**Background**

We build driverless vehicles for assembly plants. Several customers still move trains of parts carts with manned tugs, over fixed routes between stores and line. We need a laser-guided towing tractor to take over those trains, with the carts, wall reflectors and charging stations that the plants already own. An attendant is present wherever carts are exchanged.

**Goals**

- Tow 2,000 kg on level floor at 1.4 m/s, and start it at 0.2 m/s². Worn castors roll at 3% of the weight.
- Stop that train from full speed within 2.5 m.
- Run 6 h between charges, moving the full train half of that time.
- Turn round without carts in a 2.3 m aisle.
- When dead, be freed and pushed off the route by hand.

**Constraints**

- Volume: 60 a year.
- Size: at most 1,200 mm wide, 1,850 mm long and 2,000 mm high. Mass: at most 900 kg, for the plants' lifts.
- Carts: drawbar eye to DIN 74054-40, 200 mm above the floor, bearing down with up to 50 kg.
- Reflectors: hung between 1.65 and 1.85 m above the floor.
- Charging stations: 24 V, 60 A, with two sprung shoes one above the other, 64 mm apart and centred 172 mm above the floor. They meet the flank that is on the left when seen from in front.
- Floor: indoor sealed concrete, with a friction of 0.4 when dusty.
- Standards: ISO 3691-4 for driverless trucks, EN 62485-3 for battery ventilation.
- Cost: parts and made pieces for €30,000 a tractor, and no more than €10,000 of tooling in all.
- Our shop and its regular suppliers mould, cast and form plastics and metals, turn, mill, cut gears, cut and fold sheet, weld, print, coat, and assemble circuit boards and harnesses.

## Design

## What the train asks of the tyre

I allow 800 kg for the tractor, so 2,800 kg moves. Rolling takes 2,800 × 9.81 × 0.03 = 824 N, and starting adds 2,800 × 0.2 = 560 N. On a 254 mm wheel that is 105 Nm steadily and 176 Nm to start.

Energy: 824 N × 1.4 m/s is 1.15 kW, or about 1.5 kW from the battery. For half of the time, plus some 150 W for the controls, 6 h takes 5.4 kWh.

## Layout inside 1,200 by 1,850

| Choice | Taken | Weighed against it | Why it loses |
|---|---|---|---|
| Wheels | one steered drive wheel in front, two fixed behind | two driven wheels and castors | needs springing to keep its wheels loaded, and a second brake and safety encoder, against the cost aim |
| Battery | twelve lead cells | lithium pack | dearer for the same energy; 900 kg leaves room for lead, whose weight helps the tyre grip |
| Cells | four across, three deep | turned lengthwise | tray 804 long instead of 261: tractor about 2,193 long |
| | | six across, two deep | two more cells of 198: about 1,456 wide |
| Traction motor | across, above the wheel | in line with the axle | half the tyre, motor, brake and encoder reach 51 + 190 + 48 + 30 = 319 from the steering axis before any gearing; the floor's opening has a radius of 232 |
| Frame | welded cut plate | castings | patterns this large would use up the tooling money |
| Coupling | pin dropped by hand | automatic coupler | needs a drive and sensors, though an attendant is there |

From the front stand the steered unit, the battery and the controls, with the rear wheels under the controls. The wheelbase is 940. I estimate 60% of the weight on the drive wheel, 4.7 kN. At the start, the drawbar's weight and pull and the tractor's own inertia take about 0.4 kN off it. Starting then needs a friction of 1,384 / 4,300 = 0.32, so no ballast eats into the mass limit.

## Drive wheel and brake

A 1.5 kW servo motor gives 5 Nm at 3,000 rpm. Two spur stages, 20:110 and 17:80, make 25.9:1. At 95% efficiency that gives 123 Nm rated and 295 Nm peak, and the motor's speed allows 1.54 m/s.

The slow stage is the hard one. At peak its teeth carry 295 / 0.080 = 3.7 kN over 27 mm, so its gears are case hardened. The lay wheel sees only about 0.6 kN, and is hobbed from tempered bar with no later heat to distort it.

The axle runs in a 6207 on either side of the wheel. Weight and peak thrust together, 5.25 kN, bend it with 189 Nm. Taken as 35 mm round under its keyway, that is 45 MPa. The gear's end is thinner: taken as 30 mm round under its keyway, 295 Nm twists it with 56 MPa. Neither sum has the tooth force, which bends the overhung end, or the keyways' notches; fatigue has to be worked out before release. The outer cheek sits on two dowels and unbolts sideways, so the tyre is changed with the unit in place.

The 8 Nm spring-applied brake gives 8 × 25.9 = 207 Nm at the wheel, or 1,630 N. Without counting rolling drag, the train slows at 0.58 m/s² and stops in 1.7 m, plus 0.3 m for a reaction of 0.2 s.

## Steering under load

Turning the standing tyre takes about 0.6 × 4,700 N × 0.102 m / 4 = 72 Nm. A 400 W servo motor, a 40:1 worm reducer and a 22:110 pinion and ring give 200:1, so 150 Nm rated at 60% efficiency. The 300 Nm peak puts 60 Nm on a reducer rated for 41. Unless its maker allows that for moments, the drive must be limited to 41 × 5 = 205 Nm.

At rest the worm locks, so a dead tractor's wheel can't be steered from the tyre. The worm's free end therefore comes out of the reducer as a hexagon of 10, reached from above with the drive lid off. A jointed crank, supplied with the tractor, turns it: 50 turns swing the wheel 90°, at 72 / (200 × 0.6) = 0.6 Nm.

The slewing ring hangs under a 20 mm deck. Peak thrust of 2.3 kN acts 500 mm below it. With the wheel's load, the deck sees about 95 MPa beside the ring's hole, against a yield of 225; its fatigue is to be worked out too.

The fork turns 90° each way. Switches trip at 91° and posts meet at 96°. Motor, encoder and brake cables rise through the ring's bore and run once round the axis in a loop that bends without twisting.

## Hitch, bumpers and laser head

The jaws stand 50 apart round a 25 mm pin, and a shallow throat centres the eye. I size each jaw for 1,200 N, which together covers the wheel's peak thrust. A safety strip across the tail leads the jaws by 20. Reversing at the pendant's 0.1 m/s, the tractor alone goes on 22 mm after a touch, so that speed limit must come down.

Two front bumpers slide 20 mm on sprung rods. Their strips lead the safety scanner by 24, so the scanner isn't struck at full stroke.

A turning flank could crush someone whom neither scanner nor bumper meets, so a safety strip on a soft profile runs 1,000 along each flank, from the bumper to the tail. Its lower edge is 245 above the floor, clear of the upper charging shoe, and it reaches no farther out than the bumpers. It leads the charging block by 12 and the panels by 30. Turning on the spot at 0.18 m/s, the flank would go on 42 mm after a touch. The controller therefore allows 0.05 m/s beyond 45°: with 0.2 s of reaction and 1,630 N on 800 kg, the flank goes on 10 mm. Half a turn then takes a minute. Stopping on a touch and passing a charging station are to be tested.

A square-tube arch lifts the laser head's beam to 1.74 m, among the reflectors. The head is the highest thing on the tractor, so nothing blocks its view. Scanner, antenna and lamp leads run inside the tubes.

## Making sixty a year

| Pieces | Material | Process and what it asks |
|---|---|---|
| Chassis plates | S235, 4 to 20 | laser cut, tapped, welded; pilots and pin holes finished after welding |
| Panels, lids, hood | DC01, 2 and 3 | laser cut, bent, powder coated; 7.5 holes for M6 take up weld scatter |
| Cap | ABS, 6 | vacuum-formed over one raised tool; 3° draft |
| Arch | S235 tube, 50 square | sawn, drilled, welded |
| Gear case; its cover | aluminium 6061-T6 | milled from 100 plate; cut from 20 plate, seat machined |
| Axle gear, layshaft, pinions | 16MnCr5 | turned, hobbed, hardened, ground |
| Lay wheel; axle | 42CrMo4 | turned and hobbed; turned and ground |
| Hubs | C45 | turned |
| Spacers, tray pins | 11SMnPb30 | turned |
| Hitch plate, jaws and throat; bumper carriers | S355 | cut, rolled or bent, welded |
| Guide blocks, contact block, slide plate | acetal | sawn or cut, milled |

Motors, drives, reducer, slewing ring, bearings, tyres, scanners, cells, safety units and the worm's crank are bought; the crank isn't drawn. The cap's tool is the only large forming tool.

## Power, air and wiring

Twelve 2 V cells of 320 Ah hold 7.7 kWh, of which 80% is 6.1. Closed walls part the battery bay from the electrics, and every cable passes them in a seal. Air enters through slots in the side panels and leaves through the lid, 299 cm² each way. Heavy power leads run along one side and most signals along the other. Two flush copper pads meet the station's shoes, and are dead until their contactor closes.

## Assembly and service

The chassis is welded, machined and coated. Rear wheels go between their cheeks, the hitch is bolted on, and the flanks' strips are glued on. The steered unit is built on a bench and raised from below. Drives, harness and bumpers follow, then the battery by crane onto two conical pins, then cap, arch and covers. The battery lid lifts off four pegs without a tool.

## Check against the brief

| Target | Verdict |
|---|---|
| 2,000 kg at 1.4 m/s | met: 105 of 123 Nm; 176 of 295 to start |
| Stop in 2.5 m | 2.0 m calculated, needing a friction of 0.35; to be tested |
| 6 h | 5.4 of 6.1 kWh calculated with new cells; to be tested. Worn below 88% of their capacity they miss it, so they must be replaced by then |
| Turn in 2.3 m | met: 1,484 + 539 = 2,023 mm |
| Push when dead | the brake releases by hand, and the crank steers the wheel at 0.6 Nm. At 3% of the weight, pushing takes 870 × 9.81 × 0.03 = 256 N, and the gears' drag besides; push force and cranking to be tested |
| Size | met: 1,060 × 1,650 × 1,762 |
| 900 kg | about 870 calculated from the drawn pieces, not the 800 allowed above; to be weighed, and plates lightened if over. The extra 70 adds 2.5% to the train's forces |
| Eye, 50 kg down | met: 200 above the floor, and 7 MPa in the jaw against a yield of 355 |
| Reflectors | met: beam at 1.74 m |
| Charging shoes | met: pads 64 apart, centred at 172 |
| Dusty floor | 0.32 to start, 0.35 to brake, against 0.4; axle loads to be weighed |
| EN 62485-3 | openings met: 299 cm² against 280; the rest to be tested |
| ISO 3691-4 | not met yet: the reversing speed, above, and the flanks in bends and the gap between the bumpers, below, must be settled first; the rest to be tested |
| Cost | not costed; parts and tooling must be priced against €30,000 and €10,000 before release. Cut plate, lead cells, hand coupling and one drive wheel serve it |

The flanks' strips stop a turn on the spot in time, but not a bend taken at speed. Though the safety controller slows the wheel as it steers, a flank can still crush someone against a wall there. At 1.4 m/s and 9° the train needs 0.28 + 1.69 = 1.97 m to stop, and its flank moves 295 mm sideways meanwhile; to keep that to 10 mm it would have to creep at 0.18 m/s, and at 40° at 0.06 m/s. Before release, room for a person beside every bend, or speeds that low, have to be worked out with the plants. The model's speed limits don't have this yet.

Weak spots that stay open:
- The 174 mm gap between the front bumpers is guarded only by the scanner; a strip must close it unless the risk assessment shows that the scanner is enough.
- With carts, steering is limited, to 40° for a cart with 1 m from eye to axle; the plants must be asked whether their bends allow it.
- The brake's lever lies behind a panel with six screws and turns with the wheel, so it is harder to reach at full lock; the crank must then turn the wheel straight first, which is to be tried.
- The worm's hexagon lies under a lid with four screws.

design.py (build123d, millimetres) builds the pieces and their assembly, and ends with product, the parts list, where each made piece names the folder of its shop programs. Its other words: bodies: what moves as one, the first standing still; joins: how the copies of a body hold; joints: a tree, each at 0 in the pose drawn; after: joints that move first; holds_by: the pair that keeps a setting, or hand, or load; stops: copies that meet at the end of a range; couples: gears, screws, belts and cables; rolls: how it runs on the floor; springs: their two ends; cables: drawn only; order: each copy with the way it comes from, and how far; show: about six seconds of the product at work; comes_out: pulls right out; along: threaded on before the wire is fixed; bends: pressed aside as the other moves; carries: the load of its use; yearly: how many are made in a year; spec: the ratings, loads, sizes and flows of such a product; drives: what moves each axis; tools: tool points with their payload; unit: two parts of one bought reducer or screw. Part 1 of 5:

FILE: design.py
"""Laser-guided towing tractor. The front faces -y; the floor is z = 0."""

import functools
import math

from build123d import *


# ---- Covers
half_width, skin, lid_thick = 500, 2, 3
cover_hole = 7.5  # for M6, with room for the weldment's scatter
edge_break = 0.3  # on cut edges that a hand meets: by the router, or with a hand beveller on sheets that it can't hold
band_low, band_high, cap_seam = 265, 600, 0.5
flat_half, facet_angle, corner_radius = 270, 14, 60
cover_back, hood_front, hood_back = 238, 1130, 1486
rear_corner_radius = 8
cover_screw_x, cover_screw_z, pull_z, meter_z = 213, 568, 508, 500
pull_cut, meter_cut = (72.4, 52.4), 92  # the meter's cut-out is to IEC 61554
panel_screw_z = (300, 565)
flank_screw_y, side_screw_y, rear_screw_y = (220,), (290, 684, 1078), (1160, 1440)
drive_lid_y, battery_lid_y = (325, 722), (724, 1128)
lid_screw_x, drive_lid_screw_y, lid_peg_y, peg_hole = 472, (350, 690), (760, 940), 11  # the battery lid lifts off its pegs without a tool
lid_pull_at, charge_socket_at = (-160, 920), (-472, 1073)
drive_pull_at = (-330, 380)
rest_size, flank_rest_y = (40, 20, 3), 150  # the tabs on which the front cover hangs
hood_half, hood_top, hood_radius, face_thick = 478, 735, 25, 3
fan_x, fan_z, fan_pitch = (-370, -250, 250, 370), 674, 71.5
fan_size, fan_bore = 80, 76
vent_long, vent_pitch, side_vents_at = 95, 110, (912, 420)
battery_vent, battery_vent_pitch = 8, 18
lid_vents, lid_vent_long, lid_vent_pitch, lid_vents_y = 38, 100, 20, 800  # 300 cm2 in and out; EN 62485-3 asks 280 for this battery
hood_ledge = (900, 25, 3)
face_lug_x, hood_lug_y = (-440, -130, 130, 440), (1210, 1420)
rear_stop_at, rear_lamps_at = (-195, 1290), [(-180, 1410), (180, 1410)]

# ---- Cap and control panel
cap_height, cap_back, cap_edge, cap_wall = 100, 236, 22, 4.16  # the wall is what a 6 mm sheet draws down to
cap_draft = 3
recess_half, recess_slope, recess_foot = 188, 34, (10, 12)
panel_half, panel_span, panel_thick = 178, (7, 152), 2
console_window = (316, 112, 86)  # width, height, and its middle up the slope
panel_screws = [(x, s) for x in (-168, 168) for s in (19, 140)]
panel_rows, button_hole = (122, 86, 50), 22.5  # 22 mm devices to IEC 60947-5-1
lamp_x, button_x, socket_x = -135, 97, 138
display_at, display_cut = (-17, 102), (160, 62)
cap_stops_at, beacon_at = [(-260, 62), (260, 62)], (0, 180)
cap_posts_at, cap_post_d = [(x * side, y) for side in (-1, 1) for x, y in ((420, 120), (240, 165))], 24

# ---- Arch
tube, tube_wall, tube_radius = 50, 3, 4
arch_half, arch_top, arch_top_half, arch_slope, arch_y = 495, 1610, 230, 50, 265
crossbar_z, upright_x, side_lamp_z, side_lamp_pitch = 920, 171, 1129, 66
sole_span, sole_thick = (240, 323), 10
sole_screws = [(x, 308) for x in (-465, -171, 171, 465)] + [(x, 258) for x in (-405, -60, 60, 405)]
sole_dowels, sole_dowel_long, sole_lead_hole = [(-320, 285), (320, 285)], 18, 38
rivet_nut = (9, 13, 1.5, 10)  # hole, flange and its thickness, and length behind it
seat_d, seat_thick, pedestal_d, pedestal_top_d, pedestal_high = 190, 6, 194, 156, 22
level_gap, push_circle, pull_circle, pull_thread, head_room = 2, 86, 72, (6, 14), 14  # three pairs of screws level the pedestal
head_screws = [(x, y) for x in (-39, 39) for y in (-39, 39)]
head_dowels, head_dowel, head_dowel_proud = [(0, -55), (0, 55)], (6, 35), 6
navigator_d, navigator_high, head_d, head_high = 140, 76, 48, 46

# ---- Chassis
side_thick, wall_thick, tail_thick, deck_thick = 6, 8, 10, 20
floor_z, top_z, deck_z, shelf_z, chin_z = 82, 590, 490, 196, 268
nose_y, front_wall_y, rear_wall_y, tail_y = 190, 720, 1102, 1480
skirt_y, skirt_thick, skirt_corner, scanner_bay_half, scanner_bay_radius = 56, 4, 54, 111, 12
side_low, side_step_y = 40, 590
deck_half, wing_out, swing_d = 215, 400, 464
race_seat = (256, 2)  # faced under the deck after welding
deck_tooling_holes = [(x, y) for x in (-180, 180) for y in (230, 705)]
lug_size, lug_thick, lug_hole = (50, 36), 6, 22
grommet_hole, grommet_x, grommet_z = 60, 450, (535, 450)
# Each cable that passes a wall of the battery bay: its diameter, and how far outward and upward from its seal's middle
passes = {"plus": (10, 2, 7), "minus": (10, 2, -7), "traction encoder": (6, 8, -16), "control plus": (4, 14, 5), "control minus": (4, 14, -3), "pilot": (4, 14, 15),
          "charge plus": (8, 9, -6), "charge minus": (8, 9, 8), "trunk": (12, 8, -1), "navigator": (6, 16, 8), "antenna": (3, 17, -10), "service": (5, 5, 14), "angle encoder": (6, 5, -16)}
socket_passes = [(8, -2, 6), (8, -2, -6), (4, 8, 0)]  # plus, minus and pilot under the charge socket: diameter, x and y
lead_hole, arch_lead_hole = 28, 24
glands_at, gland_thread = [(-440, 370), (440, 370)], (12, 1.5)  # the bumpers' leads come up through the floor here
strap_at, lanyard_at = (-200, 120), [(-160, 235), (160, 235)]
eye_bolts_at = [(x, y) for x in (-468, 468) for y in (420, 990)]  # under the lids, for lifting and lashing by M16 eye bolts
opening_radius, bay_half = 30, 445
side_openings, side_opening_z = ((320, 650), (775, 1050), (1190, 1410)), (325, 540)
nose_opening, tail_opening = (50, 305, 430, 455), (-430, 310, 430, 545)  # two corners of each
shelf_opening, drain = (-280, 1160, 280, 1400), (40, 350, 85)
cable_notch, console_bay = (225, 395, 550), (205, 28)
bush_hole, nut_room, horn_mouth = 34, 36, 50

# ---- Bumpers and safety scanner
bumper_z, bumper_travel, strip_z = 57, 20, 80
carrier_y, carrier_x, carrier_end, carrier_radius = 48, (125, 478), 500, 54
tab_end, edge_end = 390, 480  # the carrier's rear tab, and the end of its foam
carrier_thick, carrier_high, rib_x, rib_step = 6, 40, (412, 432), (110, 140)
core_x, core_y, core_start, core_radii = (117, 500), -19, 34, (35, 120)  # the foam's core, round which its nose runs
nose_depth, nose_top, strip_thick, strip_high = 24, 93, 6, 18
strip_lead_y, strip_lead_z, strip_lead_hole, strip_channel = 450, (76, 68), 8, 5  # a ribbon's lead leaves its back, and runs through the foam and the carrier
lead_cleat_x, lead_cleat_size, lead_cleat_screws = 452, (12, 30, 16), [(0, -10), (0, 10)]
tail_edge_half, tail_edge_z, tail_edge_size, tail_lead_x, tail_lead_hole = 480, 68, (45, 40), 200, 20
flank_edge_at, flank_edge_half, flank_edge_deep, flank_lead_y = (980, 254), 500, 26, 1420  # between the charging shoes and the side panels
tail_beam, beam_lead_hole, beam_plug = (60, 40), 21, (5, 14)  # the tube that carries the tail's edge out past the hitch; its hole; its plugs' heads and shanks
guide_x, guide_size, guide_axis, guide_screws = (200, 380, 410), (50, 80, 40), 15, [(-17, 55), (17, 55)]
guide_rod_d, guide_bore, spring_seat = 14, 14.5, (20, 30)
spring_wire, spring_d, spring_coils, spring_free = 1.6, 18, 8, 66
scanner_y, scanner_back, scanner_radius, scanner_z = 52, 135, 77, (52, 96, 158, 214, 222)
scanner_plug_y, scanner_cap_radius = 113, 70
status_size, status_y, status_lamp_pitch = (70, 66, 20), -24, 10  # the display in the scanner's top
scanner_screws = [(x, z) for x in (-32, 32) for z in (115, 195)]
bracket_half, bracket_web, bracket_z, bracket_thick = 105, 62, (95, 215), 4
bracket_screws = [(x, z) for x in (-92, 92) for z in (112, 198)]

# ---- Steered drive unit; x runs along the axle from the wheel's middle
steer_y, steer_range, switch_angle, stop_angle = 440, 90, 95, 96  # the switches trip at 91 degrees
wheel_d, wheel_wide, rim_d = 254, 102, 165  # press-on tyre 10 x 4 x 6.5
gear_module, motor_teeth, lay_wheel_teeth, lay_teeth, axle_teeth, backlash = 2, 20, 110, 17, 80, 0.1
ring_module, ring_teeth, pinion_teeth, ring_backlash, worm_ratio = 3, 110, 22, 0.15, 40
angle_teeth, angle_offset, angle_pinion_z = 17, 15, (458, 478)  # the angle encoder's pinion meshes so many of the ring's teeth from the steering pinion
angle_body, angle_pilot, angle_shaft, angle_screws = (58, 56), 60, 12, [(0, -42), (0, 42)]
case_x, case_thick, case_cover_thick, case_top = 58, 98, 20, 425
case_radii, case_top_half, deep_floor, shallow_floor, motor_floor = (99, 134), 90, 26, 66, 50
cheek_x, cheek_thick, cheek_half, cheek_radius, cheek_top, hanger_low = -80, 20, 115, 60, 385, 262
cheek_bolts = [(y, z) for y in (-87.5, 87.5) for z in (315, 365)]
motor_size, motor_long, motor_pilot, motor_bolt, terminal_box = 110, 190, 95, 46, 14  # 110 frame: four M8 on a circle of 130
brake_d, brake_long, brake_circle, encoder_pitch, lead_clamp_x = 105, 48, 45, 64, -72
lever_pivot, lever_reach, lever_lift, lever_throw = 30, 120, 1, 10  # the brake's hand release
axle_bearing, lay_bearing, rear_bearing, seal = (35, 72, 17), (20, 47, 14), (25, 52, 15), (45, 62, 7)  # 6207, 6204, 6205, ISO 6194
hub_bore, hub_boss, hub_span, hub_flange, rim_web, rim_inside, wheel_bolt_circle = 40, 76, (-35, 45), (130, 15), 16, 141, 50
axle_gear_x, lay_teeth_x, lay_wheel_x, motor_pinion_x = (90, 117), (89, 120), (128, 148), (126, 149)
lay_seat, motor_shaft, pinion_bore, pinion_z = 24, 19, 20, (448, 486)
hub_key, gear_key, lay_key, pinion_key = (12, 8, 63, 5), (10, 8, 32, 5), (8, 7, 22, 4), (6, 6, 0, 3.5)  # DIN 6885: width, height, length, depth in the shaft
hub_key_x, gear_key_x, lay_key_x = 5, 100.5, 134
axle_washer, pinion_washer, retainer_size, retainer_circle = (46, 8), (28, 5), (64, 104, 4), 44
case_screws = [(side * y, z) for side in (-1, 1) for y, z in ((50, 50), (96, 130), (125, 224), (95, 310), (45, 365))]
case_dowels, cheek_dowels = [(-72, 340), (72, 340)], [(-92, 285), (92, 285)]
drain_at, level_at, breather_at = (0, 48), (60, 150), (60, 280)  # 0.5 l of gear oil, in which the lay wheel dips 38
case_top_screws, case_top_dowels = [(78, -74), (78, 74), (138, -22), (138, 22)], [(105, -74), (105, 74)]
hanger_screw_y, hanger_dowel_y, cheek_tooling_holes = (-103, -72, 72, 103), (-87.5, 87.5), [(0, 205), (-70, 275), (70, 275)]
table_d, table_thick, table_hole, table_arm, table_tooling_circle, tooling_counterbore = 320, 22, 80, 44, 90, (12, 5)
loop_radii, loop_turn_y = (60, 85, 125, 135), -56  # the cables' loop round the steering axis: at the mast, behind, in front and at the bracket
loop_lanes = [(5, 534), (6, 541.5), (8, 550.5), (8, 559.5), (8, 568.5)]  # diameter and height of the brake's lead, the encoder's and the motor's cores
cleat_size, cleat_z, cleat_screw_z = (12, 20, 68), 553, (525, 581)
slide_corners = [(155, -202, 130), (155, 114, 50), (-110, 114, 12), (-110, -20, 6), (-147, -20, 6), (-147, -202, 150)]  # all that the loop sweeps from stop to stop
slide_thick, slide_lift, slide_edge, slide_sink = 6, 15, 2, 1  # above the race's bolts; the chamfer of its hole, and how far its screws lie under its face
slide_screws = [(x, y) for x in (-92, 92) for y in (-96, 96)]
mast_thick, mast_wide, mast_foot, bracket_foot, foot_screw_y = 3, 32, (26, 19), (31, 19), 9  # a foot's length and its screws, from the cleat's back
race_d, ring_high, ring_lift, ring_bore, ring_pilot, outer_circle, inner_circle = 250, 40, 5, 150, 170, 145, 102.5
stop_circle, stop_d, stop_high = 190, 25, 40
reducer_pilot, reducer_screws, worm_offset, worm_z = 80, [(x, y) for x in (-58, 58) for y in (5, 45)], 40, 44
dowel_d, dowel_long, dowel_deep = 8, 24, 13
diamond_d, diamond_land, diamond_flank = 7.99, 1.6, 30  # a diamond pin's head: 8 g6 over its two lands, their width, and the angle of its flanks
diamond_shank = 8.02  # 8 p6, pressed into a hole of 8 H7
anvil_hole, sealing_cap = 18, (22, 7)  # through the gear case behind the layshaft, for an anvil or drift of 16; the cap that shuts it
press, tyre_press, slip = 0.01, 0.2, 0.04  # on the diameter: interference of bearings and of tyres, and play
seat_play, loose_fit, end_float = 0.02, 0.2, 0.3  # H7 round a standing outer ring; where weldments and jig-drilled holes meet; along a shaft
dowel_play = 0.02  # in the piece that lifts off its dowels
rubber_squeeze, seal_rim = 0.15, 4  # the share by which a hole squeezes a rubber wall; the wall of a cable seal
lead_in, limiter = 0.8, (6.4, 8.5)  # chamfer of a bearing's seat; the steel sleeves under screws in acetal

# ---- Rear wheels and hitch
rear_y, rear_x, rear_d, rear_wide, rear_hub_d = 1380, 390, 178, 76, 124
rear_gap, rear_cheek_thick, rear_cheek_low, bearing_inset = 7, 10, 50, 6
cheek_tab_y, cheek_tab, shim, pin_access = (1180, 1400), 40, (25, 35, 1), 40  # shims to DIN 988 are picked to suit the welded gap
keeper_size, keeper_pitch, keeper_bite = (70, 30, 6), 44, 4
hitch_z, hitch_plate, jaw_gap, jaw_wide, hitch_pin_d = 200, (260, 120, 15), 50, 120, 25
jaw_tenon, jaw_shoulder = 14, 8  # the jaws stand in a window of the plate
throat_radius, throat_thick, throat_angle, throat_reach = 52, 6, 60, -24  # centres a drawbar eye to DIN 74054-40, 100 across, and lets its shank swing 93 degrees each way
hitch_bolts = [(x, z) for x in (-105, 105) for z in (-38, 38)]
clip_z, clip_wire = -87, 4  # the spring clip under the jaw, from the pin's collar
jaw_nose, jaw_ramp = (84, 32, 15), (10, 30)  # half width, reach behind the pin and corner radius; rise and angle of the lead-in
handle_d, handle_long, handle_z = 10, 100, 45

# ---- Battery and electrics
cell_size, cell_post, link_thick = (198, 83, 402), 20, 3  # 4 PzS 320 to IEC 60254-2
pole_cup, link_d, link_bow = (26.4, 32, 9), 12, 8  # the insulation round a pole bolt's collar: bore, outside and height; a link's cable and its rise
packing_thick = 2  # between the rows of cells and at their ends
tray_y, tray_thick, tray_high, tray_foot, tray_screw = 955, 4, 410, 42, (27, 90)
tray_ear, tray_eye = 58, 34
bay_ledge, tray_play, key_z = (380, 800), 5.5, 130  # the opening's corners keep the tray off the plug
fin_x, fin_top, fin_play, bar_size = 300, (780, 290), 4, (40, 6)  # the guides in the battery bay
tray_pin_d, tray_pin_hole, tray_pin_spigot, tray_pin_tip, tray_pin_high = 20, 20.5, 12, 4, (8, 30)
contact_at, contact_offset, contact_size, contact_block, contact_ramp = (660, 172), 32, (70, 40, 10), (220, 140, 20), (15, 20)  # on the left flank; fall and angle of the ramps
contact_block_screws, block_counterbore, contact_sleeve = [(x, y) for x in (-45, 45) for y in (-58, 58)], (14, 10), (8.4, 12)
plug_at, plug_screws = (-290, 545), [(-15, -14), (-15, 14)]
backplate_half, backplate_span, backplate_thick = 420, (1168, 1470), 5
backplate_screws = [(x, y) for x in (-408, 408) for y in (1185, 1455)]
backplate_leads = [(-340, 1225), (340, 1225)]
board_at, board_size, board_thick, board_lift = (305, 385), (100, 70), 1.6, 10
board_holes = [(x, y) for x in (-45, 45) for y in (-30, 30)]
board_plugs = {"supply": (-27, 28), "outputs": (19, 28), "brake": (-43, 16), "left limit": (-43, 0), "right limit": (-43, -16)}
front_rail_at, rear_rail_at, rail_screws, terminal_x, relay_x = (290, 520), (290, 1320), [(-60, 0), (60, 0)], 20, -82
rail_span, rear_rail_span, rear_rail_screws, controller_x, evaluator_x = (-110, 110), (-185, 110), [(-150, 0), (60, 0)], -129, -164
pendant_at, magnet, magnets_at = (370, 520), (30, 6), [(0, -50), (0, 50)]
pendant_coil = (18, 7)  # diameter and pitch of its lead's coil
foot = 4  # thickness of the feet of the screwed-down units
# Each screwed-down unit: its place, and its screws from there
traction_drive = ((-310, 435), [(x, y) for x in (-70, 70) for y in (-90, 90)])
steering_drive = ((-155, 662), [(x, y) for x in (-48, 48) for y in (-12, 12)])
main_contactor = ((-290, 600), [(-36, 0), (36, 0)])
fuse_holder = ((-335, 686), [(-54, 0), (54, 0)])
minus_post = ((-368, 620), [(0, -27), (0, 27)])
precharge = ((-243, 672), [(0, -31), (0, 31)])
charge_contactor = ((-290, 380), main_contactor[1])  # upright on the drive bay's rear wall
horn = ((300, 125), [(-45, 0), (45, 0)])
charge_socket = (charge_socket_at, [(0, -44), (0, 44)])
converter = ((-290, 1350), [(x, y) for x in (-73, 73) for y in (-38, 38)])
computer = ((-20, 1290), [(x, y) for x in (-107, 107) for y in (-48, 48)])
radio = ((170, 1215), [(-43, 18), (43, -18)])

# ---- Sizes that follow from those above
pitches = {3: 0.5, 4: 0.7, 5: 0.8, 6: 1, 8: 1.25, 10: 1.5, 12: 1.75, 16: 2}
clearance = {3: 3.4, 4: 4.5, 5: 5.5, 6: 6.6, 8: 9, 10: 11, 12: 13.5, 16: 17.5}
side_out = half_width - skin
side_in = side_out - side_thick
floor_top, top_face, deck_top = floor_z + wall_thick, top_z + wall_thick, deck_z + deck_thick
chin_top, tail_back = chin_z + side_thick, tail_y + tail_thick
cap_top, sole_top, backplate_top, lid_top = band_high + cap_height, top_face + sole_thick, top_face + backplate_thick, top_face + lid_thick
arch_knee = arch_top - (arch_half - arch_top_half) * math.tan(math.radians(arch_slope))
knee_mitre, top_mitre = (90 - arch_slope) / 2, arch_slope / 2
post_x, top_bar_z = arch_half - tube / 2, arch_top - tube / 2
knee_z = arch_knee - tube / 2 * math.tan(math.radians(knee_mitre))
top_bar_half = arch_top_half - tube / 2 * math.tan(math.radians(top_mitre))
post_long, brace_long = knee_z - sole_top, math.hypot(post_x - top_bar_half, top_bar_z - knee_z)
crossbar_long, upright_long = 2 * post_x - tube, crossbar_z - tube / 2 - sole_top
pedestal_z = arch_top + seat_thick + level_gap
navigator_z = pedestal_z + pedestal_high
axle_z = wheel_d / 2
lay_z = axle_z + gear_module * (lay_teeth + axle_teeth) / 2
motor_z = lay_z + gear_module * (motor_teeth + lay_wheel_teeth) / 2
motor_x, case_face = case_x + motor_floor, case_x + case_thick
table_top, hanger_x, ring_seat = case_top + table_thick, cheek_x + cheek_thick, ring_pilot + loose_fit
pinion_y = steer_y + ring_module * (ring_teeth + pinion_teeth) / 2
angle_reach, angle_turn = ring_module * (ring_teeth + angle_teeth) / 2, 90 + 360 * angle_offset / ring_teeth
angle_at = (angle_reach * math.cos(math.radians(angle_turn)), steer_y + angle_reach * math.sin(math.radians(angle_turn)))
angle_encoder, slide_top = (angle_at, angle_screws), deck_top + slide_lift + slide_thick
beam_back, beam_half = tail_back + tail_beam[0], tail_edge_half - beam_plug[0]
rod_seats = list(zip(guide_x, (carrier_y + carrier_thick, carrier_y + carrier_thick, carrier_end)))  # two on the carrier's front, one on its tab
spring_fitted = bumper_travel + spring_seat[1]
tray_half = 2 * cell_size[0] + packing_thick
tray_depth = 3 * cell_size[1] + 2 * (packing_thick + tray_thick)
cell_z = floor_top + tray_thick
row_pitch = cell_size[1] + packing_thick
link_z, post_offset = cell_z + cell_size[2] + cell_post, (cell_size[0] - row_pitch) / 2
rear_z = rear_d / 2
rear_pin_long = rear_wide + 2 * (rear_gap + rear_cheek_thick) + 14
jaw_thick = hitch_plate[2]
hitch_y, hitch_top = tail_back + hitch_plate[2] - jaw_tenon + throat_thick + throat_radius, hitch_z + jaw_gap / 2 + jaw_thick
tray_front, bay_back = tray_y - tray_depth / 2, tray_y + tray_depth / 2 + tray_play
mast_x, bracket_x = -loop_radii[0] - cleat_size[0] / 2, -loop_radii[3] - cleat_size[0] / 2  # the faces on which the cleats lie

ON = (Align.CENTER, Align.CENTER, Align.MIN)
UNDER = (Align.CENTER, Align.CENTER, Align.MAX)
CUT = Mode.SUBTRACT


def circle_of(radius, count, start=0):
    return [(radius * math.cos(math.radians(start + 360 * k / count)), radius * math.sin(math.radians(start + 360 * k / count))) for k in range(count)]


def moved(at, points):
    return [(at[0] + x, at[1] + y) for x, y in points]


def screws_of(*units):
    return [point for at, points in units for point in moved(at, points)]


def mirrored(corners):
    """The right half of an outline, completed by its left half."""
    return corners + [(-x, *rest) for x, *rest in corners[::-1]]


def from_front(angle):
    """A place on the stop circle, so many degrees round from straight ahead."""
    return stop_circle * math.sin(math.radians(angle)), -stop_circle * math.cos(math.radians(angle))


# ---- Hole patterns that two pieces share
lid_screws, lid_pegs = ([(x, y) for y in rows for x in (-lid_screw_x, lid_screw_x)] for rows in (drive_lid_screw_y, lid_peg_y))
post_leads_at = [(side * (post_x - 2), arch_y) for side in (-1, 1)]
side_screws = [(y, z) for y in flank_screw_y + side_screw_y + rear_screw_y for z in panel_screw_z]
guides_at = [(side * x, y + bumper_travel) for side in (-1, 1) for x, y in rod_seats]
guide_block_screws = screws_of(*[(at, guide_screws) for at in guides_at])
tray_screws = [(side * (tray_half + tray_screw[0]), tray_y + y) for side in (-1, 1) for y in (-tray_screw[1], tray_screw[1])]
tray_pins_at = [(side * (tray_half + tray_screw[0]), tray_y) for side in (-1, 1)]
contact_seats = [(0, -contact_offset), (0, contact_offset)]
block_screws, contacts_at = moved(contact_at, contact_block_screws), moved(contact_at, contact_seats)
front_seals = [(-grommet_x, grommet_z[0]), (-grommet_x, grommet_z[1]), (grommet_x, grommet_z[0])]
rear_seals = front_seals[::2]
rib_screws = moved((lead_cleat_x, strip_lead_y), lead_cleat_screws)
carrier_lead_holes = [(carrier_x[1], strip_lead_y, way * (strip_lead_z[1] - bumper_z)) for way in (-1, 1)]  # the left-hand carrier is turned over
slide_posts_at = moved((0, steer_y), slide_screws)
rear_cheek_x = [side * (rear_x + way * (rear_wide + rear_cheek_thick) / 2 + way * rear_gap) for side in (-1, 1) for way in (-1, 1)]
push_screws, pull_screws = circle_of(push_circle, 3, 90), circle_of(pull_circle, 3, 90)
table_tooling_holes = circle_of(table_tooling_circle, 4)
mast_screws = [(mast_x + mast_foot[1], side * foot_screw_y) for side in (-1, 1)]
cable_bracket_screws = [(bracket_x - bracket_foot[1], steer_y + side * foot_screw_y) for side in (-1, 1)]
wing_screws = screws_of(traction_drive, main_contactor, fuse_holder, minus_post, precharge)
deck_unit_screws = wing_screws + screws_of(steering_drive, angle_encoder)
backplate_unit_screws = screws_of(converter, computer, radio)
inner_bolts, outer_bolts, ring_dowels = circle_of(inner_circle, 8, 22.5), circle_of(outer_circle, 8, 22.5), circle_of(outer_circle, 2, 90)
wheel_bolts, brake_screws = circle_of(wheel_bolt_circle, 6, 30), circle_of(brake_circle, 3, 90)
motor_screws = [(x, y) for x in (-motor_bolt, motor_bolt) for y in (-motor_bolt, motor_bolt)]
encoder_screws = [(-encoder_pitch / 2, 0), (encoder_pitch / 2, 0)]
retainer_screws = circle_of(retainer_circle, 4, 45)
table_screws = case_top_screws + [(hanger_x + cheek_thick / 2, y) for y in hanger_screw_y]
table_dowels = case_top_dowels + [(hanger_x + cheek_thick / 2, y) for y in hanger_dowel_y]
post_angle = stop_angle + 2 * math.degrees(math.asin(stop_d / 2 / stop_circle))
stops_at = moved((0, steer_y), [from_front(-post_angle), from_front(post_angle)])
limits_at = moved((0, steer_y), [from_front(-switch_angle), from_front(switch_angle)])
keeper_z = rear_z + rear_bearing[0] / 2 - keeper_bite + keeper_size[1] / 2
keeper_screws = [(rear_y - keeper_pitch / 2, keeper_z), (rear_y + keeper_pitch / 2, keeper_z)]
fan_screws = [(-fan_pitch / 2, -fan_pitch / 2), (fan_pitch / 2, fan_pitch / 2)]
panel_devices = [(x, s) for x in (lamp_x, button_x, socket_x) for s in panel_rows]
slope = math.radians(recess_slope)
console = Plane((0, *recess_foot), x_dir=(1, 0, 0), z_dir=(0, -math.sin(slope), math.cos(slope)))  # on the cap


# ======== Sketches and features that many pieces use
def outline(corners):
    """A polygon of (x, y) or (x, y, radius) corners."""
    with BuildSketch() as sketch:
        Polygon(*[corner[:2] for corner in corners], align=None)
        for x, y, *radius in corners:
            if radius:
                fillet(sketch.vertices().sort_by_distance((x, y, 0))[0], radius[0])
    return sketch.sketch


def bent(path, thick):
    """The section of a bent sheet that lies to the left of the path; a corner is (x, y, inside radius)."""
    points = [Vector(*corner[:2]) for corner in path]
    lefts = [Vector(0, 0, 1).cross(b - a).normalized() for a, b in zip(points, points[1:])]
    near, far = [], []
    for point, corner, before, after in zip(points, path, lefts[:1] + lefts, lefts + lefts[-1:]):
        other = point + (before + after) * (thick / (1 + before.dot(after)))
        turns_left = before.cross(after).Z > 0
        near.append((point.X, point.Y, *[r + thick * turns_left for r in corner[2:]]))
        far.append((other.X, other.Y, *[r + thick * (not turns_left) for r in corner[2:]]))
    return outline(near + far[::-1])


def chamfered(profile):
    """The corners of a turned profile, with each (r, z, chamfer) broken at 45 degrees."""
    points = []
    for before, (r, z, *size), after in zip(profile[-1:] + profile[:-1], profile, profile[1:] + profile[:1]):
        for other in (before, after) if size else ():
            share = size[0] / math.dist((r, z), other[:2])
            points.append((r + (other[0] - r) * share, z + (other[1] - z) * share))
        if not size:
            points.append((r, z))
    return points


def half_section(profile):
    return Plane.XZ * outline(chamfered(profile))


def sleeve(bore, outside, long, edge=0.5):
    return [(bore / 2, 0, edge), (outside / 2, 0, edge), (outside / 2, long, edge), (bore / 2, long, edge)]


def front_corners(inset, crease):
    """The right half of the faceted front, so far inside the cover's face."""
    crease_x, side = flat_half - inset * math.tan(math.radians(facet_angle / 2)), half_width - inset
    return [(crease_x, inset, crease), (side, inset + (side - crease_x) * math.tan(math.radians(facet_angle)), corner_radius - inset)]


@functools.cache
def gear_outline(module, teeth, play):
    """Involute teeth of 20 degrees, one of them on +x."""
    pitch = module * teeth / 2
    base, tip, root = pitch * math.cos(math.radians(20)), pitch + module, pitch - 1.25 * module
    involute = lambda r: math.sqrt((r / base) ** 2 - 1) - math.acos(base / r) if r > base else 0
    half = lambda r: (math.pi * module / 2 - play) / (2 * pitch) + involute(pitch) - involute(r)
    at = lambda r, angle: (r * math.cos(angle), r * math.sin(angle))
    low, step, edges = max(base, root + 0.3 * module), 2 * math.pi / teeth, []
    toe = min(half(low) + 0.22 * module / root, 0.47 * step)
    for middle in (k * step for k in range(teeth)):
        for side in (-1, 1):
            heel = at(root + 0.3 * module, middle + side * half(low))
            edges.append(Edge.make_line(at(root, middle + side * toe), heel))
            if low > root + 0.3 * module:
                edges.append(Edge.make_line(heel, at(low, middle + side * half(low))))
            edges.append(Edge.make_three_point_arc(*[at(r, middle + side * half(r)) for r in (low, (low + tip) / 2, tip)]))
        edges.append(Edge.make_three_point_arc(*[at(tip, middle + side * half(tip)) for side in (-1, 0, 1)]))
        edges.append(Edge.make_three_point_arc(*[at(root, middle + angle) for angle in (toe, step / 2, step - toe)]))
    return Face(Wire(edges))


def tooth_gaps(module, teeth, play):
    return Face(Wire.make_circle(module * (teeth / 2 + 2)), [gear_outline(module, teeth, play).outer_wire()])


def tip_radius(module, teeth):
    return module * (teeth / 2 + 1)


def holes(points, d):
    """Round holes in the open sketch."""
    with Locations(*points):
        Circle(d / 2, mode=CUT)


def window(x0, y0, x1, y1, radius=opening_radius):
    """A rounded opening in the open sketch."""
    with Locations(((x0 + x1) / 2, (y0 + y1) / 2)):
        RectangleRounded(abs(x1 - x0), abs(y1 - y0), radius, mode=CUT)


def window_pair(x0, y0, x1, y1):
    for side in (-1, 1):
        window(side * x0, y0, side * x1, y1)


def sunk(d, depth):
    """A flat-bottomed hole below each location."""
    Cylinder(d / 2, depth, align=UNDER, mode=CUT)


def drilled(d, depth, point=140):
    """A blind hole with the drill's point below each location."""
    sunk(d, depth)
    with Locations((0, 0, -depth)):
        Cone(0, d / 2, d / 2 / math.tan(math.radians(point / 2)), align=UNDER, mode=CUT)


def core_of(d):
    """The tapping drill, to DIN 336."""
    return {3: 2.5, 4: 3.3, 5: 4.2, 6: 5, 8: 6.8, 10: 8.5, 12: 10.2}[d]


def tapped(d, depth):
    """A blind thread, drilled three pitches deeper."""
    sunk(d, depth)
    drilled(core_of(d), depth + 3 * pitches[d])


def dowel_hole():
    sunk(dowel_d, dowel_deep)
    drilled(dowel_d - 0.2, dowel_deep + 0.5)


def bearing_seat(size, deeper=0):
    sunk(size[1] + seat_play, size[2] + deeper)
    Cone(size[1] / 2 - lead_in, size[1] / 2 + lead_in, 2 * lead_in, align=UNDER, mode=CUT)


def countersunk(d, thick, under=0):
    """The seat of an ISO 10642 screw, whose head lies so far under the face."""
    sunk(clearance[d], thick)
    Cone(0, 1.12 * d + under, 1.12 * d + under, align=UNDER, mode=CUT)


def break_edges(sheet, thick, size):
    """Chamfers the square edges on both sides of the open part; a size of 0 leaves it as the laser cuts it."""
    if not size:
        return
    normals = {}
    for face in sheet.faces():
        for edge in face.edges():
            normals.setdefault(edge, []).append(face.normal_at(edge @ 0.5))
    chamfer([edge for edge, ways in normals.items() if abs(ways[0].dot(ways[-1])) < 0.1 and not math.isclose(edge.length, thick, abs_tol=0.001)], size)


def keyway_top(bore, key):
    return bore / 2 + key[1] - key[3] + 0.3


def hub_keyway(bore, key):
    Box(keyway_top(bore, key), key[0], 400, align=(Align.MIN, Align.CENTER, Align.CENTER), mode=CUT)


def key_seat(shaft, key, z):
    """The floor of a keyway, on the +x side of a shaft along z."""
    return Plane((shaft / 2 - key[3], 0, z), x_dir=(0, 0, 1), z_dir=(1, 0, 0))


# ======== Chassis: one weldment of laser-cut plate
def make_floor():
    with BuildPart() as floor:
        with BuildSketch():
            add(outline(mirrored([(scanner_bay_half, nose_y), (scanner_bay_half, skirt_y, scanner_bay_radius), (side_in, skirt_y, skirt_corner), (side_in, rear_wall_y + wall_thick)])))
            holes([(0, steer_y)], swing_d)
            holes(glands_at, gland_thread[0])
            holes([horn[0]], horn_mouth)
            holes(guide_block_screws, 6)
            holes(tray_screws, 8)
            holes(tray_pins_at, tray_pin_spigot)
            window_pair(drain[0], tray_y - drain[2], drain[1], tray_y + drain[2])  # drains under the battery
        extrude(amount=wall_thick)
    return floor.part


def make_side_plate():
    with BuildPart() as plate:
        with BuildSketch():
            add(outline([(nose_y, floor_z), (side_step_y, floor_z, 20), (side_step_y + floor_z - side_low, side_low, 20), (tail_y + 4, side_low), (tail_y + 4, top_z), (nose_y, top_z)]))
            for front, back in side_openings:
                window(front, side_opening_z[0], back, side_opening_z[1])
            holes(side_screws, 6)
            holes([(rear_y, rear_z)], pin_access)  # for the reamer, and for a drift on the wheel's pin
            holes([(flank_lead_y, flank_edge_at[1])], strip_lead_hole)
        extrude(amount=side_thick)
    return plate.part


def make_contact_side_plate():
    """The left-hand side plate, which carries the charging contacts."""
    with BuildPart() as plate:
        add(make_side_plate())
        with Locations(*contacts_at):
            Hole(nut_room / 2)
        with Locations(*block_screws):
            Hole(3)
    return plate.part


def make_nose_plate():
    inner, outer, low = cable_notch
    with BuildPart() as plate:
        with BuildSketch():
            add(outline(mirrored([(side_in, floor_top), (side_in, top_z), (outer, top_z), (outer, low, 12), (inner, low, 12), (inner, top_z)])))
            window_pair(*nose_opening)
            holes(bracket_screws, 6)
        extrude(amount=wall_thick)
    return plate.part


def wall_section(seals):
    with BuildSketch() as sketch:
        add(outline(mirrored([(side_in, floor_top), (side_in, top_z)])))
        holes(seals, grommet_hole)
    return sketch.sketch


def make_cross_wall():
    """Shuts the battery bay off from the drive bay."""
    with BuildPart() as wall:
        with BuildSketch():
            add(wall_section(front_seals))
            holes(moved(plug_at, plug_screws) + screws_of(charge_contactor), 5)
        extrude(amount=wall_thick)
    return wall.part


def make_rear_wall():
    """Shuts the battery bay off from the controls."""
    with BuildPart() as wall:
        with BuildSketch():
            add(wall_section(rear_seals))
        extrude(amount=wall_thick)
    return wall.part


def make_tail_plate():
    with BuildPart() as plate:
        with BuildSketch():
            add(outline(mirrored([(side_in, side_low), (side_in, top_z)])))
            window(*tail_opening)
            holes(moved((0, hitch_z), hitch_bolts), clearance[16])
            holes([strap_at, *lanyard_at], 6)
            holes([(tail_lead_x, tail_edge_z)], tail_lead_hole)
        extrude(amount=tail_thick)
    return plate.part


def make_tail_beam():
    """Carries the tail's safety edge, so that its strip leads the hitch's jaws by 20."""
    with BuildPart() as beam:
        extrude(Plane.YZ * tube_section(*tail_beam), beam_half, both=True)
        with Locations(Plane((tail_lead_x, 0, 0), z_dir=(0, 1, 0))):
            Hole(beam_lead_hole / 2)
    return beam.part


def make_top_plate():
    with BuildPart() as plate:
        with BuildSketch():
            add(outline(mirrored(front_corners(skin, 4) + [(side_out, tail_back, rear_corner_radius - skin)])))
            window(-console_bay[0], console_bay[1], console_bay[0], nose_y - 4, 12)  # under the control panel
            window(-bay_half, sole_span[1] + 6, bay_half, front_wall_y - 6, 12)  # drive bay
            add(outline(mirrored([(bay_ledge[0], front_wall_y + wall_thick + 4, 6), (*bay_ledge, 6), (bay_half, bay_ledge[1], 3), (bay_half, bay_back, 3)])), mode=CUT)  # battery bay
            window(30 - backplate_half, backplate_span[0] + 18, backplate_half - 30, backplate_span[1] - 20, 20)  # under the backplate
            holes(post_leads_at + [charge_socket_at], bush_hole)
            holes(cap_stops_at, lead_hole)
            holes(cap_posts_at, clearance[6])
            holes(lid_screws + lid_pegs + backplate_screws, 6)
            holes(eye_bolts_at, clearance[16])
            holes(sole_screws, 8)
            holes(sole_dowels, dowel_d)
            holes(screws_of(charge_socket), 5)
        extrude(amount=wall_thick)
    return plate.part


def make_chin_plate():
    with BuildPart() as plate:
        with BuildSketch():
            add(outline(mirrored(front_corners(skin, 4) + [(side_out, nose_y)])))
            holes([(0, scanner_plug_y)], lead_hole)
            holes(screws_of(horn), 5)
            holes([horn[0]], horn_mouth)  # the horn sounds down through the floor
        extrude(amount=side_thick)
    return plate.part


def make_skirt():
    with BuildPart() as skirt:
        extrude(bent([(scanner_bay_half, nose_y), (scanner_bay_half, skirt_y, scanner_bay_radius - skirt_thick), (side_in, skirt_y, skirt_corner - skirt_thick), (side_in, nose_y)], skirt_thick), (chin_z - floor_top) / 2, both=True)
    return skirt.part


deck_threads = [(5, 11, screws_of(steering_drive, angle_encoder) + cable_bracket_screws + slide_posts_at), (8, 13, moved((0, pinion_y), reducer_screws))]


def make_drive_deck():
    with BuildPart() as deck:
        with BuildSketch():
            add(outline(mirrored([(deck_half, nose_y + wall_thick), (deck_half, front_wall_y)])))
            holes([(0, steer_y)], ring_seat)  # takes the slewing ring's pilot
            holes([(0, pinion_y)], reducer_pilot)
            holes([angle_at], angle_pilot)
            holes(moved((0, steer_y), inner_bolts) + stops_at, clearance[12])
            holes(limits_at, 12)  # M12 x 1
            holes(deck_tooling_holes, clearance[6])
        extrude(amount=-deck_thick)
        for d, depth, points in deck_threads:
            with Locations(*points):
                tapped(d, depth)
        with Locations(Pos(0, steer_y, -deck_thick) * Rot(180, 0, 0)):
            sunk(*race_seat)
    return deck.part


def wing_outline(side):
    return outline([(side * x, y) for x, y in ((deck_half, nose_y + wall_thick), (wing_out, nose_y + wall_thick), (wing_out, front_wall_y), (deck_half, front_wall_y))][::side])


def make_power_wing():
    with BuildPart() as wing:
        with BuildSketch():
            add(wing_outline(-1))
            holes(wing_screws, 5)
        extrude(amount=wall_thick)
    return wing.part


def make_control_wing():
    with BuildPart() as wing:
        with BuildSketch():
            add(wing_outline(1))
            holes(moved(front_rail_at, rail_screws), 5)
            holes(moved(board_at, board_holes), 3)
        extrude(amount=wall_thick)
    return wing.part


def make_shelf():
    with BuildPart() as shelf:
        with BuildSketch():
            add(outline(mirrored([(side_in, rear_wall_y + wall_thick), (side_in, tail_y)])))
            window(*shelf_opening)
            with Locations(*[(x, y) for x in rear_cheek_x for y in cheek_tab_y]):
                Rectangle(rear_cheek_thick + loose_fit, cheek_tab + loose_fit, mode=CUT)  # these set the wheel cheeks apart
        extrude(amount=side_thick)
    return shelf.part


def make_wheel_cheek():
    with BuildPart() as cheek:
        with BuildSketch():
            add(outline([(rear_wall_y + wall_thick, 130), (rear_y - 70, rear_cheek_low, 60), (tail_y, rear_cheek_low), (tail_y, shelf_z), (rear_wall_y + wall_thick, shelf_z)]))
            with Locations(*[(y, shelf_z) for y in cheek_tab_y]):
                Rectangle(cheek_tab, 2 * side_thick)
            holes([(rear_y, rear_z)], rear_bearing[0])
            holes(keeper_screws, 8)
        extrude(amount=rear_cheek_thick)
    return cheek.part


def make_lug():
    with BuildPart() as lug:
        with BuildSketch():
            add(outline(mirrored([(lug_size[0] / 2, 0), (lug_size[0] / 2, lug_size[1], 8)])))
            holes([(0, lug_hole)], 6)
        extrude(amount=lug_thick)
    return lug.part


def make_battery_fin():
    """Its slope pushes the tray back as the crane lowers it."""
    wall, edge = front_wall_y + wall_thick, tray_front - fin_play
    with BuildPart() as fin:
        extrude(outline([(wall, floor_top), (edge, floor_top), (edge, (floor_top + fin_top[1]) / 2 - 30, 40), (*fin_top, 10), (wall, fin_top[1])]), side_thick)
    return fin.part


def make_guide_bar():
    """Carries the edge of the battery's opening down to the floor."""
    with BuildPart() as bar:
        Box(*bar_size, top_z - floor_top, align=(Align.CENTER, Align.MIN, Align.MIN))
    return bar.part


spigot_radius = tray_pin_spigot / 2 + 0.02  # pressed into the floor
tray_pin_profile = [(0, -wall_thick), (spigot_radius, -wall_thick, 0.8), (spigot_radius, 0), (tray_pin_d / 2, 0), (tray_pin_d / 2, tray_pin_high[0]), (tray_pin_tip / 2, tray_pin_high[1]), (0, tray_pin_high[1])]


def make_tray_pin():
    with BuildPart() as pin:
        revolve(half_section(tray_pin_profile), Axis.Z)
    return pin.part


# ======== Covers
def make_front_cover(edge=edge_break):
    crease, (x, y, radius) = front_corners(0, skin)
    with BuildPart() as cover:
        extrude(bent(mirrored([(-half_width, cover_back), (-x, y, radius - skin), (-crease[0], *crease[1:])]), skin), band_high - band_low - cap_seam)
        with BuildSketch(Plane.XZ.offset(1)):
            with Locations(*[(x, pull_z - band_low) for x in (-cover_screw_x, cover_screw_x)]):
                RectangleRounded(*pull_cut, 2)
            with Locations((0, meter_z - band_low)):
                RectangleRounded(meter_cut, meter_cut, 1)
            with Locations(*[(x, cover_screw_z - band_low) for x in (-cover_screw_x, cover_screw_x)]):
                Circle(cover_hole / 2)
        extrude(amount=-2 * skin, mode=CUT)
        with BuildSketch(Plane.YZ):
            with Locations(*[(y, z - band_low) for y in flank_screw_y for z in panel_screw_z]):
                Circle(cover_hole / 2)
        extrude(amount=half_width, both=True, mode=CUT)
        break_edges(cover, skin, edge)
    return cover.part


def make_cover_rest():
    """Lies on the chin plate, and carries the front cover while its screws are out."""
    wide, deep, thick = rest_size
    with BuildPart() as rest:
        extrude(outline(mirrored([(wide / 2, 0), (wide / 2, deep, 6)])), thick)
    return rest.part


def make_side_panel():
    with BuildPart() as panel:
        with BuildSketch():
            add(outline([(cover_back + 2, band_low), (hood_front - 2, band_low), (hood_front - 2, band_high), (cover_back + 2, band_high)]))
            holes([(y, z) for y in side_screw_y for z in panel_screw_z], cover_hole)
            with Locations(side_vents_at), GridLocations(vent_pitch, battery_vent_pitch, 2, 10):
                SlotOverall(vent_long, battery_vent, mode=CUT)  # 150 cm2 a side let air in under the cells' plugs
        extrude(amount=skin)
    return panel.part


def make_rear_panel(edge=edge_break):
    with BuildPart() as panel:
        extrude(bent(mirrored([(half_width, hood_front), (half_width, tail_back + skin, rear_corner_radius - skin)]), skin), band_high - band_low)
        with BuildSketch(Plane.YZ):
            with Locations(*[(y, z - band_low) for y in rear_screw_y for z in panel_screw_z]):
                Circle(cover_hole / 2)
        extrude(amount=half_width, both=True, mode=CUT)
        break_edges(panel, skin, edge)
    return panel.part


def make_drive_lid():
    with BuildPart() as lid:
        with BuildSketch():
            add(outline(mirrored([(side_out - 1, y, 3) for y in drive_lid_y])))
            holes(lid_screws, cover_hole)
            with Locations(drive_pull_at):
                RectangleRounded(*pull_cut, 2, mode=CUT)
        extrude(amount=lid_thick)
    return lid.part


def make_battery_lid():
    front, back = battery_lid_y
    edge, notch_x, notch_y = side_out - 1, charge_socket_at[0] + 28, charge_socket_at[1] - 56
    with BuildPart() as lid:
        with BuildSketch():
            add(outline([(-edge, front, 3), (edge, front, 3), (edge, back, 3), (notch_x, back, 3), (notch_x, notch_y, 5), (-edge, notch_y, 3)]))
            holes(lid_pegs, peg_hole)
            with Locations(lid_pull_at):
                RectangleRounded(*pull_cut, 2, mode=CUT)
            with Locations((0, lid_vents_y)), GridLocations(lid_vent_pitch, 1, lid_vents, 1):
                SlotOverall(lid_vent_long, battery_vent, rotation=90, mode=CUT)  # the gas leaves at the bay's highest place
        extrude(amount=lid_thick)
    return lid.part


def hood_outline():
    return outline(mirrored([(hood_half, top_face), (hood_half, hood_top, hood_radius)]))


def make_rear_hood():
    with BuildPart() as hood:
        extrude(Plane.XZ.offset(-hood_back) * bent(mirrored([(hood_half, top_face), (hood_half, hood_top, hood_radius - skin)]), skin), hood_back - hood_front - face_thick)
        with Locations(*[(x, y, hood_top) for x, y in rear_lamps_at + [rear_stop_at]]):
            sunk(button_hole, skin)
        with BuildSketch(Plane.YZ):
            with Locations(*[(y, top_face + lug_hole) for y in hood_lug_y]):
                Circle(cover_hole / 2)
        extrude(amount=hood_half, both=True, mode=CUT)
    return hood.part


def make_hood_back(edge=edge_break):
    with BuildPart() as back:
        with BuildSketch():
            add(hood_outline())
            with Locations((0, fan_z - 8)), GridLocations(vent_pitch, 16, 4, 4):
                SlotOverall(vent_long, 5, mode=CUT)  # the fans draw their air in here, and blow it out over the battery's lid
        extrude(amount=skin)
        break_edges(back, skin, edge)
    return back.part


def make_hood_face():
    with BuildPart() as face:
        with BuildSketch():
            add(hood_outline())
            holes([(x, fan_z) for x in fan_x], fan_bore)
            holes(screws_of(*[((x, fan_z), fan_screws) for x in fan_x]), clearance[4])
            holes([(x, top_face + lug_hole) for x in face_lug_x], cover_hole)
        extrude(amount=face_thick)
    return face.part


def make_hood_ledge():
    """Welded behind the hood's face; the front edge of the roof lies on it."""
    long, deep, thick = hood_ledge
    with BuildPart() as ledge:
        extrude(outline(mirrored([(long / 2, 0), (long / 2, deep, 6)])), thick)
    return ledge.part


@functools.cache
def cap_body(inset, below=0):
    """The cap as a solid, so far inside its outer face and carried on so far below its rim."""
    edge = inset - below * math.tan(math.radians(cap_draft))
    with BuildPart() as recess:
        with BuildSketch(console.offset(-inset)):
            with Locations((0, 80)):
                Rectangle(2 * (recess_half + inset), 400)
        extrude(amount=150, taper=-5)
        fillet(recess.faces().sort_by(Axis(console.origin, console.z_dir))[0].edges().filter_by(lambda e: e.length > 399), 6 + inset)
    with BuildPart() as body:
        with BuildSketch(Plane.XY.offset(-below)):
            add(outline(mirrored(front_corners(edge, 40 - edge) + [(half_width - edge, cap_back - edge, 36 - edge)])))
        extrude(amount=cap_height - inset + below, taper=cap_draft)
        fillet(body.edges().group_by(Axis.Z)[-1], cap_edge - inset)
        shell = body.part.shell()
        add(recess.part, mode=CUT)
        fillet(body.edges().filter_by(lambda e: recess.part.distance_to(e @ 0.5) < 1e-3 and shell.distance_to(e @ 0.5) < 1e-3), 9 - inset)
    return body.part


def make_cap():
    outer, inner = cap_body(0), cap_body(cap_wall, 2)
    with BuildPart() as cap:
        add(outer)
        add(inner, mode=CUT)
        with Locations(*[(x, y, cap_height) for x, y in cap_stops_at + [beacon_at]]):
            sunk(button_hole, 2 * cap_wall)
        with BuildSketch(console):
            with Locations((0, console_window[2])):
                RectangleRounded(*console_window[:2], 6)
            with Locations(*panel_screws):
                Circle(clearance[4] / 2)
        extrude(amount=1.5 * cap_wall, both=True, mode=CUT)
    return cap.part


cap_post_long = cap_top - cap_wall - top_face
insert_hole = (7, 16)  # for an M6 insert


def make_cap_post():
    with BuildPart() as post:
        Cylinder(cap_post_d / 2, cap_post_long, align=ON)
        with Locations(Rot(180, 0, 0)):
            drilled(*insert_hole)
    return post.part


def make_control_panel():
    with BuildPart() as panel:
        with BuildSketch():
            add(outline(mirrored([(panel_half, s, 5) for s in panel_span])))
            holes(panel_devices, button_hole)
            holes(panel_screws, clearance[4])
            with Locations(display_at):
                RectangleRounded(*display_cut, 1, mode=CUT)
        extrude(amount=panel_thick)
    return panel.part


# ======== Arch: square tube, sawn, drilled and welded. Each tube lies along z.
def tube_section(wide=tube, high=tube):
    with BuildSketch() as section:
        RectangleRounded(wide, high, tube_radius)
        RectangleRounded(wide - 2 * tube_wall, high - 2 * tube_wall, tube_radius - tube_wall, mode=CUT)
    return section.sketch


def mitre(z, angle):
    """The saw's plane at z, rising toward +x by the angle."""
    return Plane((0, 0, z), z_dir=(-math.sin(math.radians(angle)), 0, math.cos(math.radians(angle))))

def tube_holes(drillings):
    """Holes (side of x, z, diameter) in one wall of a tube."""
    for side, z, d in drillings:
        with Locations(Plane((side * tube / 2, 0, z), z_dir=(side, 0, 0))):
            sunk(d, 2 * tube_wall)


post_holes = [(1, side_lamp_z - sole_top, 12), (-1, crossbar_z - sole_top, 6)]  # lamp lead; vent of the crossbar
post_threads = [(1, side_lamp_z - sole_top + side * side_lamp_pitch / 2, 3) for side in (-1, 1)]
top_bar_holes = [(1, top_bar_half, arch_lead_hole), (-1, top_bar_half, rivet_nut[0])]  # scanner's lead; antenna


def make_arch_post():
    with BuildPart() as post:
        extrude(tube_section(), post_long + tube)
        split(bisect_by=mitre(post_long, knee_mitre), keep=Keep.BOTTOM)
        tube_holes(post_holes + post_threads)
    return post.part


def make_arch_brace():
    with BuildPart() as brace:
        extrude(Plane.XY.offset(-tube) * tube_section(), brace_long + 2 * tube)
        split(bisect_by=mitre(0, -knee_mitre), keep=Keep.TOP)
        split(bisect_by=mitre(brace_long, top_mitre), keep=Keep.BOTTOM)
    return brace.part


def make_arch_top():
    with BuildPart() as bar:
        extrude(Plane.XY.offset(-tube) * tube_section(), 2 * top_bar_half + 2 * tube)
        split(bisect_by=mitre(0, -top_mitre), keep=Keep.TOP)
        split(bisect_by=mitre(2 * top_bar_half, top_mitre), keep=Keep.BOTTOM)
        tube_holes(top_bar_holes)
    return bar.part


def make_crossbar():
    with BuildPart() as bar:
        extrude(tube_section(), crossbar_long)
    return bar.part


def make_upright():
    with BuildPart() as upright:
        extrude(tube_section(), upright_long)
    return upright.part


def make_arch_sole():
    with BuildPart() as sole:
        with BuildSketch():
            add(outline(mirrored([(arch_half + 2, sole_span[0] - 2, 4), (arch_half + 2, sole_span[1], 8)])))
            holes(post_leads_at, sole_lead_hole)
            holes([(-upright_x, arch_y), (upright_x, arch_y)], 10)  # vents
            holes(sole_screws, clearance[8])
            holes(sole_dowels, dowel_d + loose_fit)
        extrude(amount=sole_thick)
    return sole.part


def make_scanner_seat():
    with BuildPart() as seat:
        with BuildSketch():
            Circle(seat_d / 2)
            holes([(0, 0)], 30)
            holes(head_screws, head_room)
            holes(pull_screws, clearance[6])
            holes(push_screws, 6)
            holes(head_dowels, head_dowel[0] + loose_fit)
        extrude(amount=seat_thick)
    return seat.part


pedestal_profile = [(20, 0, 1), (pedestal_d / 2, 0, 0.5), (pedestal_d / 2, 5), (pedestal_top_d / 2 + 6, pedestal_high - 4), (pedestal_top_d / 2, pedestal_high), (20, pedestal_high, 1)]


def make_pedestal():
    with BuildPart() as pedestal:
        revolve(half_section(pedestal_profile), Axis.Z)
        with Locations(*head_screws):
            Hole(clearance[6] / 2)
        with Locations(*head_dowels):
            Hole(head_dowel[0] / 2)
        with Locations(*[Pos(x, y) * Rot(180, 0, 0) for x, y in pull_screws]):
            tapped(*pull_thread)
    return pedestal.part


# ======== Bumpers and the safety scanner's bracket
carrier_path = [(carrier_x[0], carrier_y), (carrier_x[1], carrier_y, carrier_radius - carrier_thick), (carrier_x[1], carrier_end, 1.5 * carrier_thick), (tab_end, carrier_end)]


def make_bumper_carrier():
    with BuildPart() as carrier:
        extrude(bent(carrier_path, carrier_thick), carrier_high / 2, both=True)
        with Locations(*[Plane((x, y - carrier_thick, 0), z_dir=(0, -1, 0)) for x, y in rod_seats]):
            countersunk(6, carrier_thick)
        with Locations(*[Plane(at, z_dir=(1, 0, 0)) for at in carrier_lead_holes]):
            sunk(strip_lead_hole, carrier_thick)
    return carrier.part


def make_bumper_rib():
    """Welded along the middle of the carrier's side leg, so that a push from the side doesn't bend it."""
    x, front, back = carrier_x[1] - carrier_thick, carrier_y + carrier_thick, carrier_end - carrier_thick
    with BuildPart() as rib:
        extrude(outline([(rib_x[0], front), (x, front, carrier_path[1][2]), (x, back, carrier_path[2][2]), (rib_x[1], back), (rib_x[1], rib_step[1], 20), (rib_x[0], rib_step[0], 20)]), carrier_thick / 2, both=True)
        with Locations(*rib_screws):
            Hole(clearance[4] / 2)
    return rib.part


def make_guide_block():
    with BuildPart() as block:
        Box(*guide_size, align=(Align.CENTER, Align.MIN, Align.MIN))
        with Locations(Plane((0, 0, guide_axis), z_dir=(0, -1, 0))):
            sunk(guide_bore, guide_size[1])
            sunk(*spring_seat)
        with Locations(*guide_screws):
            Hole(limiter[1] / 2)
    return block.part


guide_rod_long = bumper_travel + guide_size[1]
guide_rod_profile = [(0, 0), (guide_rod_d / 2, 0, 0.5), (guide_rod_d / 2, guide_rod_long), (10, guide_rod_long), (10, guide_rod_long + 6, 1), (0, guide_rod_long + 6)]
guide_rod_thread = (6, 17)


def make_guide_rod():
    with BuildPart() as rod:
        revolve(half_section(guide_rod_profile), Axis.Z)
        with Locations(Rot(180, 0, 0)):
            tapped(*guide_rod_thread)
    return rod.part


def make_bumper_spring():
    with BuildPart() as spring:
        Cylinder(spring_d / 2, spring_fitted, align=ON)
        Hole(spring_d / 2 - spring_wire)
    return spring.part


def make_scanner_bracket():
    with BuildPart() as bracket:
        path = mirrored([(-bracket_half, nose_y - bracket_thick), (-bracket_web, nose_y - bracket_thick, bracket_thick), (-bracket_web, scanner_back, bracket_thick)])
        extrude(Plane.XY.offset(bracket_z[0]) * bent(path, bracket_thick), bracket_z[1] - bracket_z[0])
        with BuildSketch(Plane.XZ):
            with Locations(*scanner_screws, *bracket_screws):
                Circle(clearance[6] / 2)
        extrude(amount=-nose_y, mode=CUT)
    return bracket.part
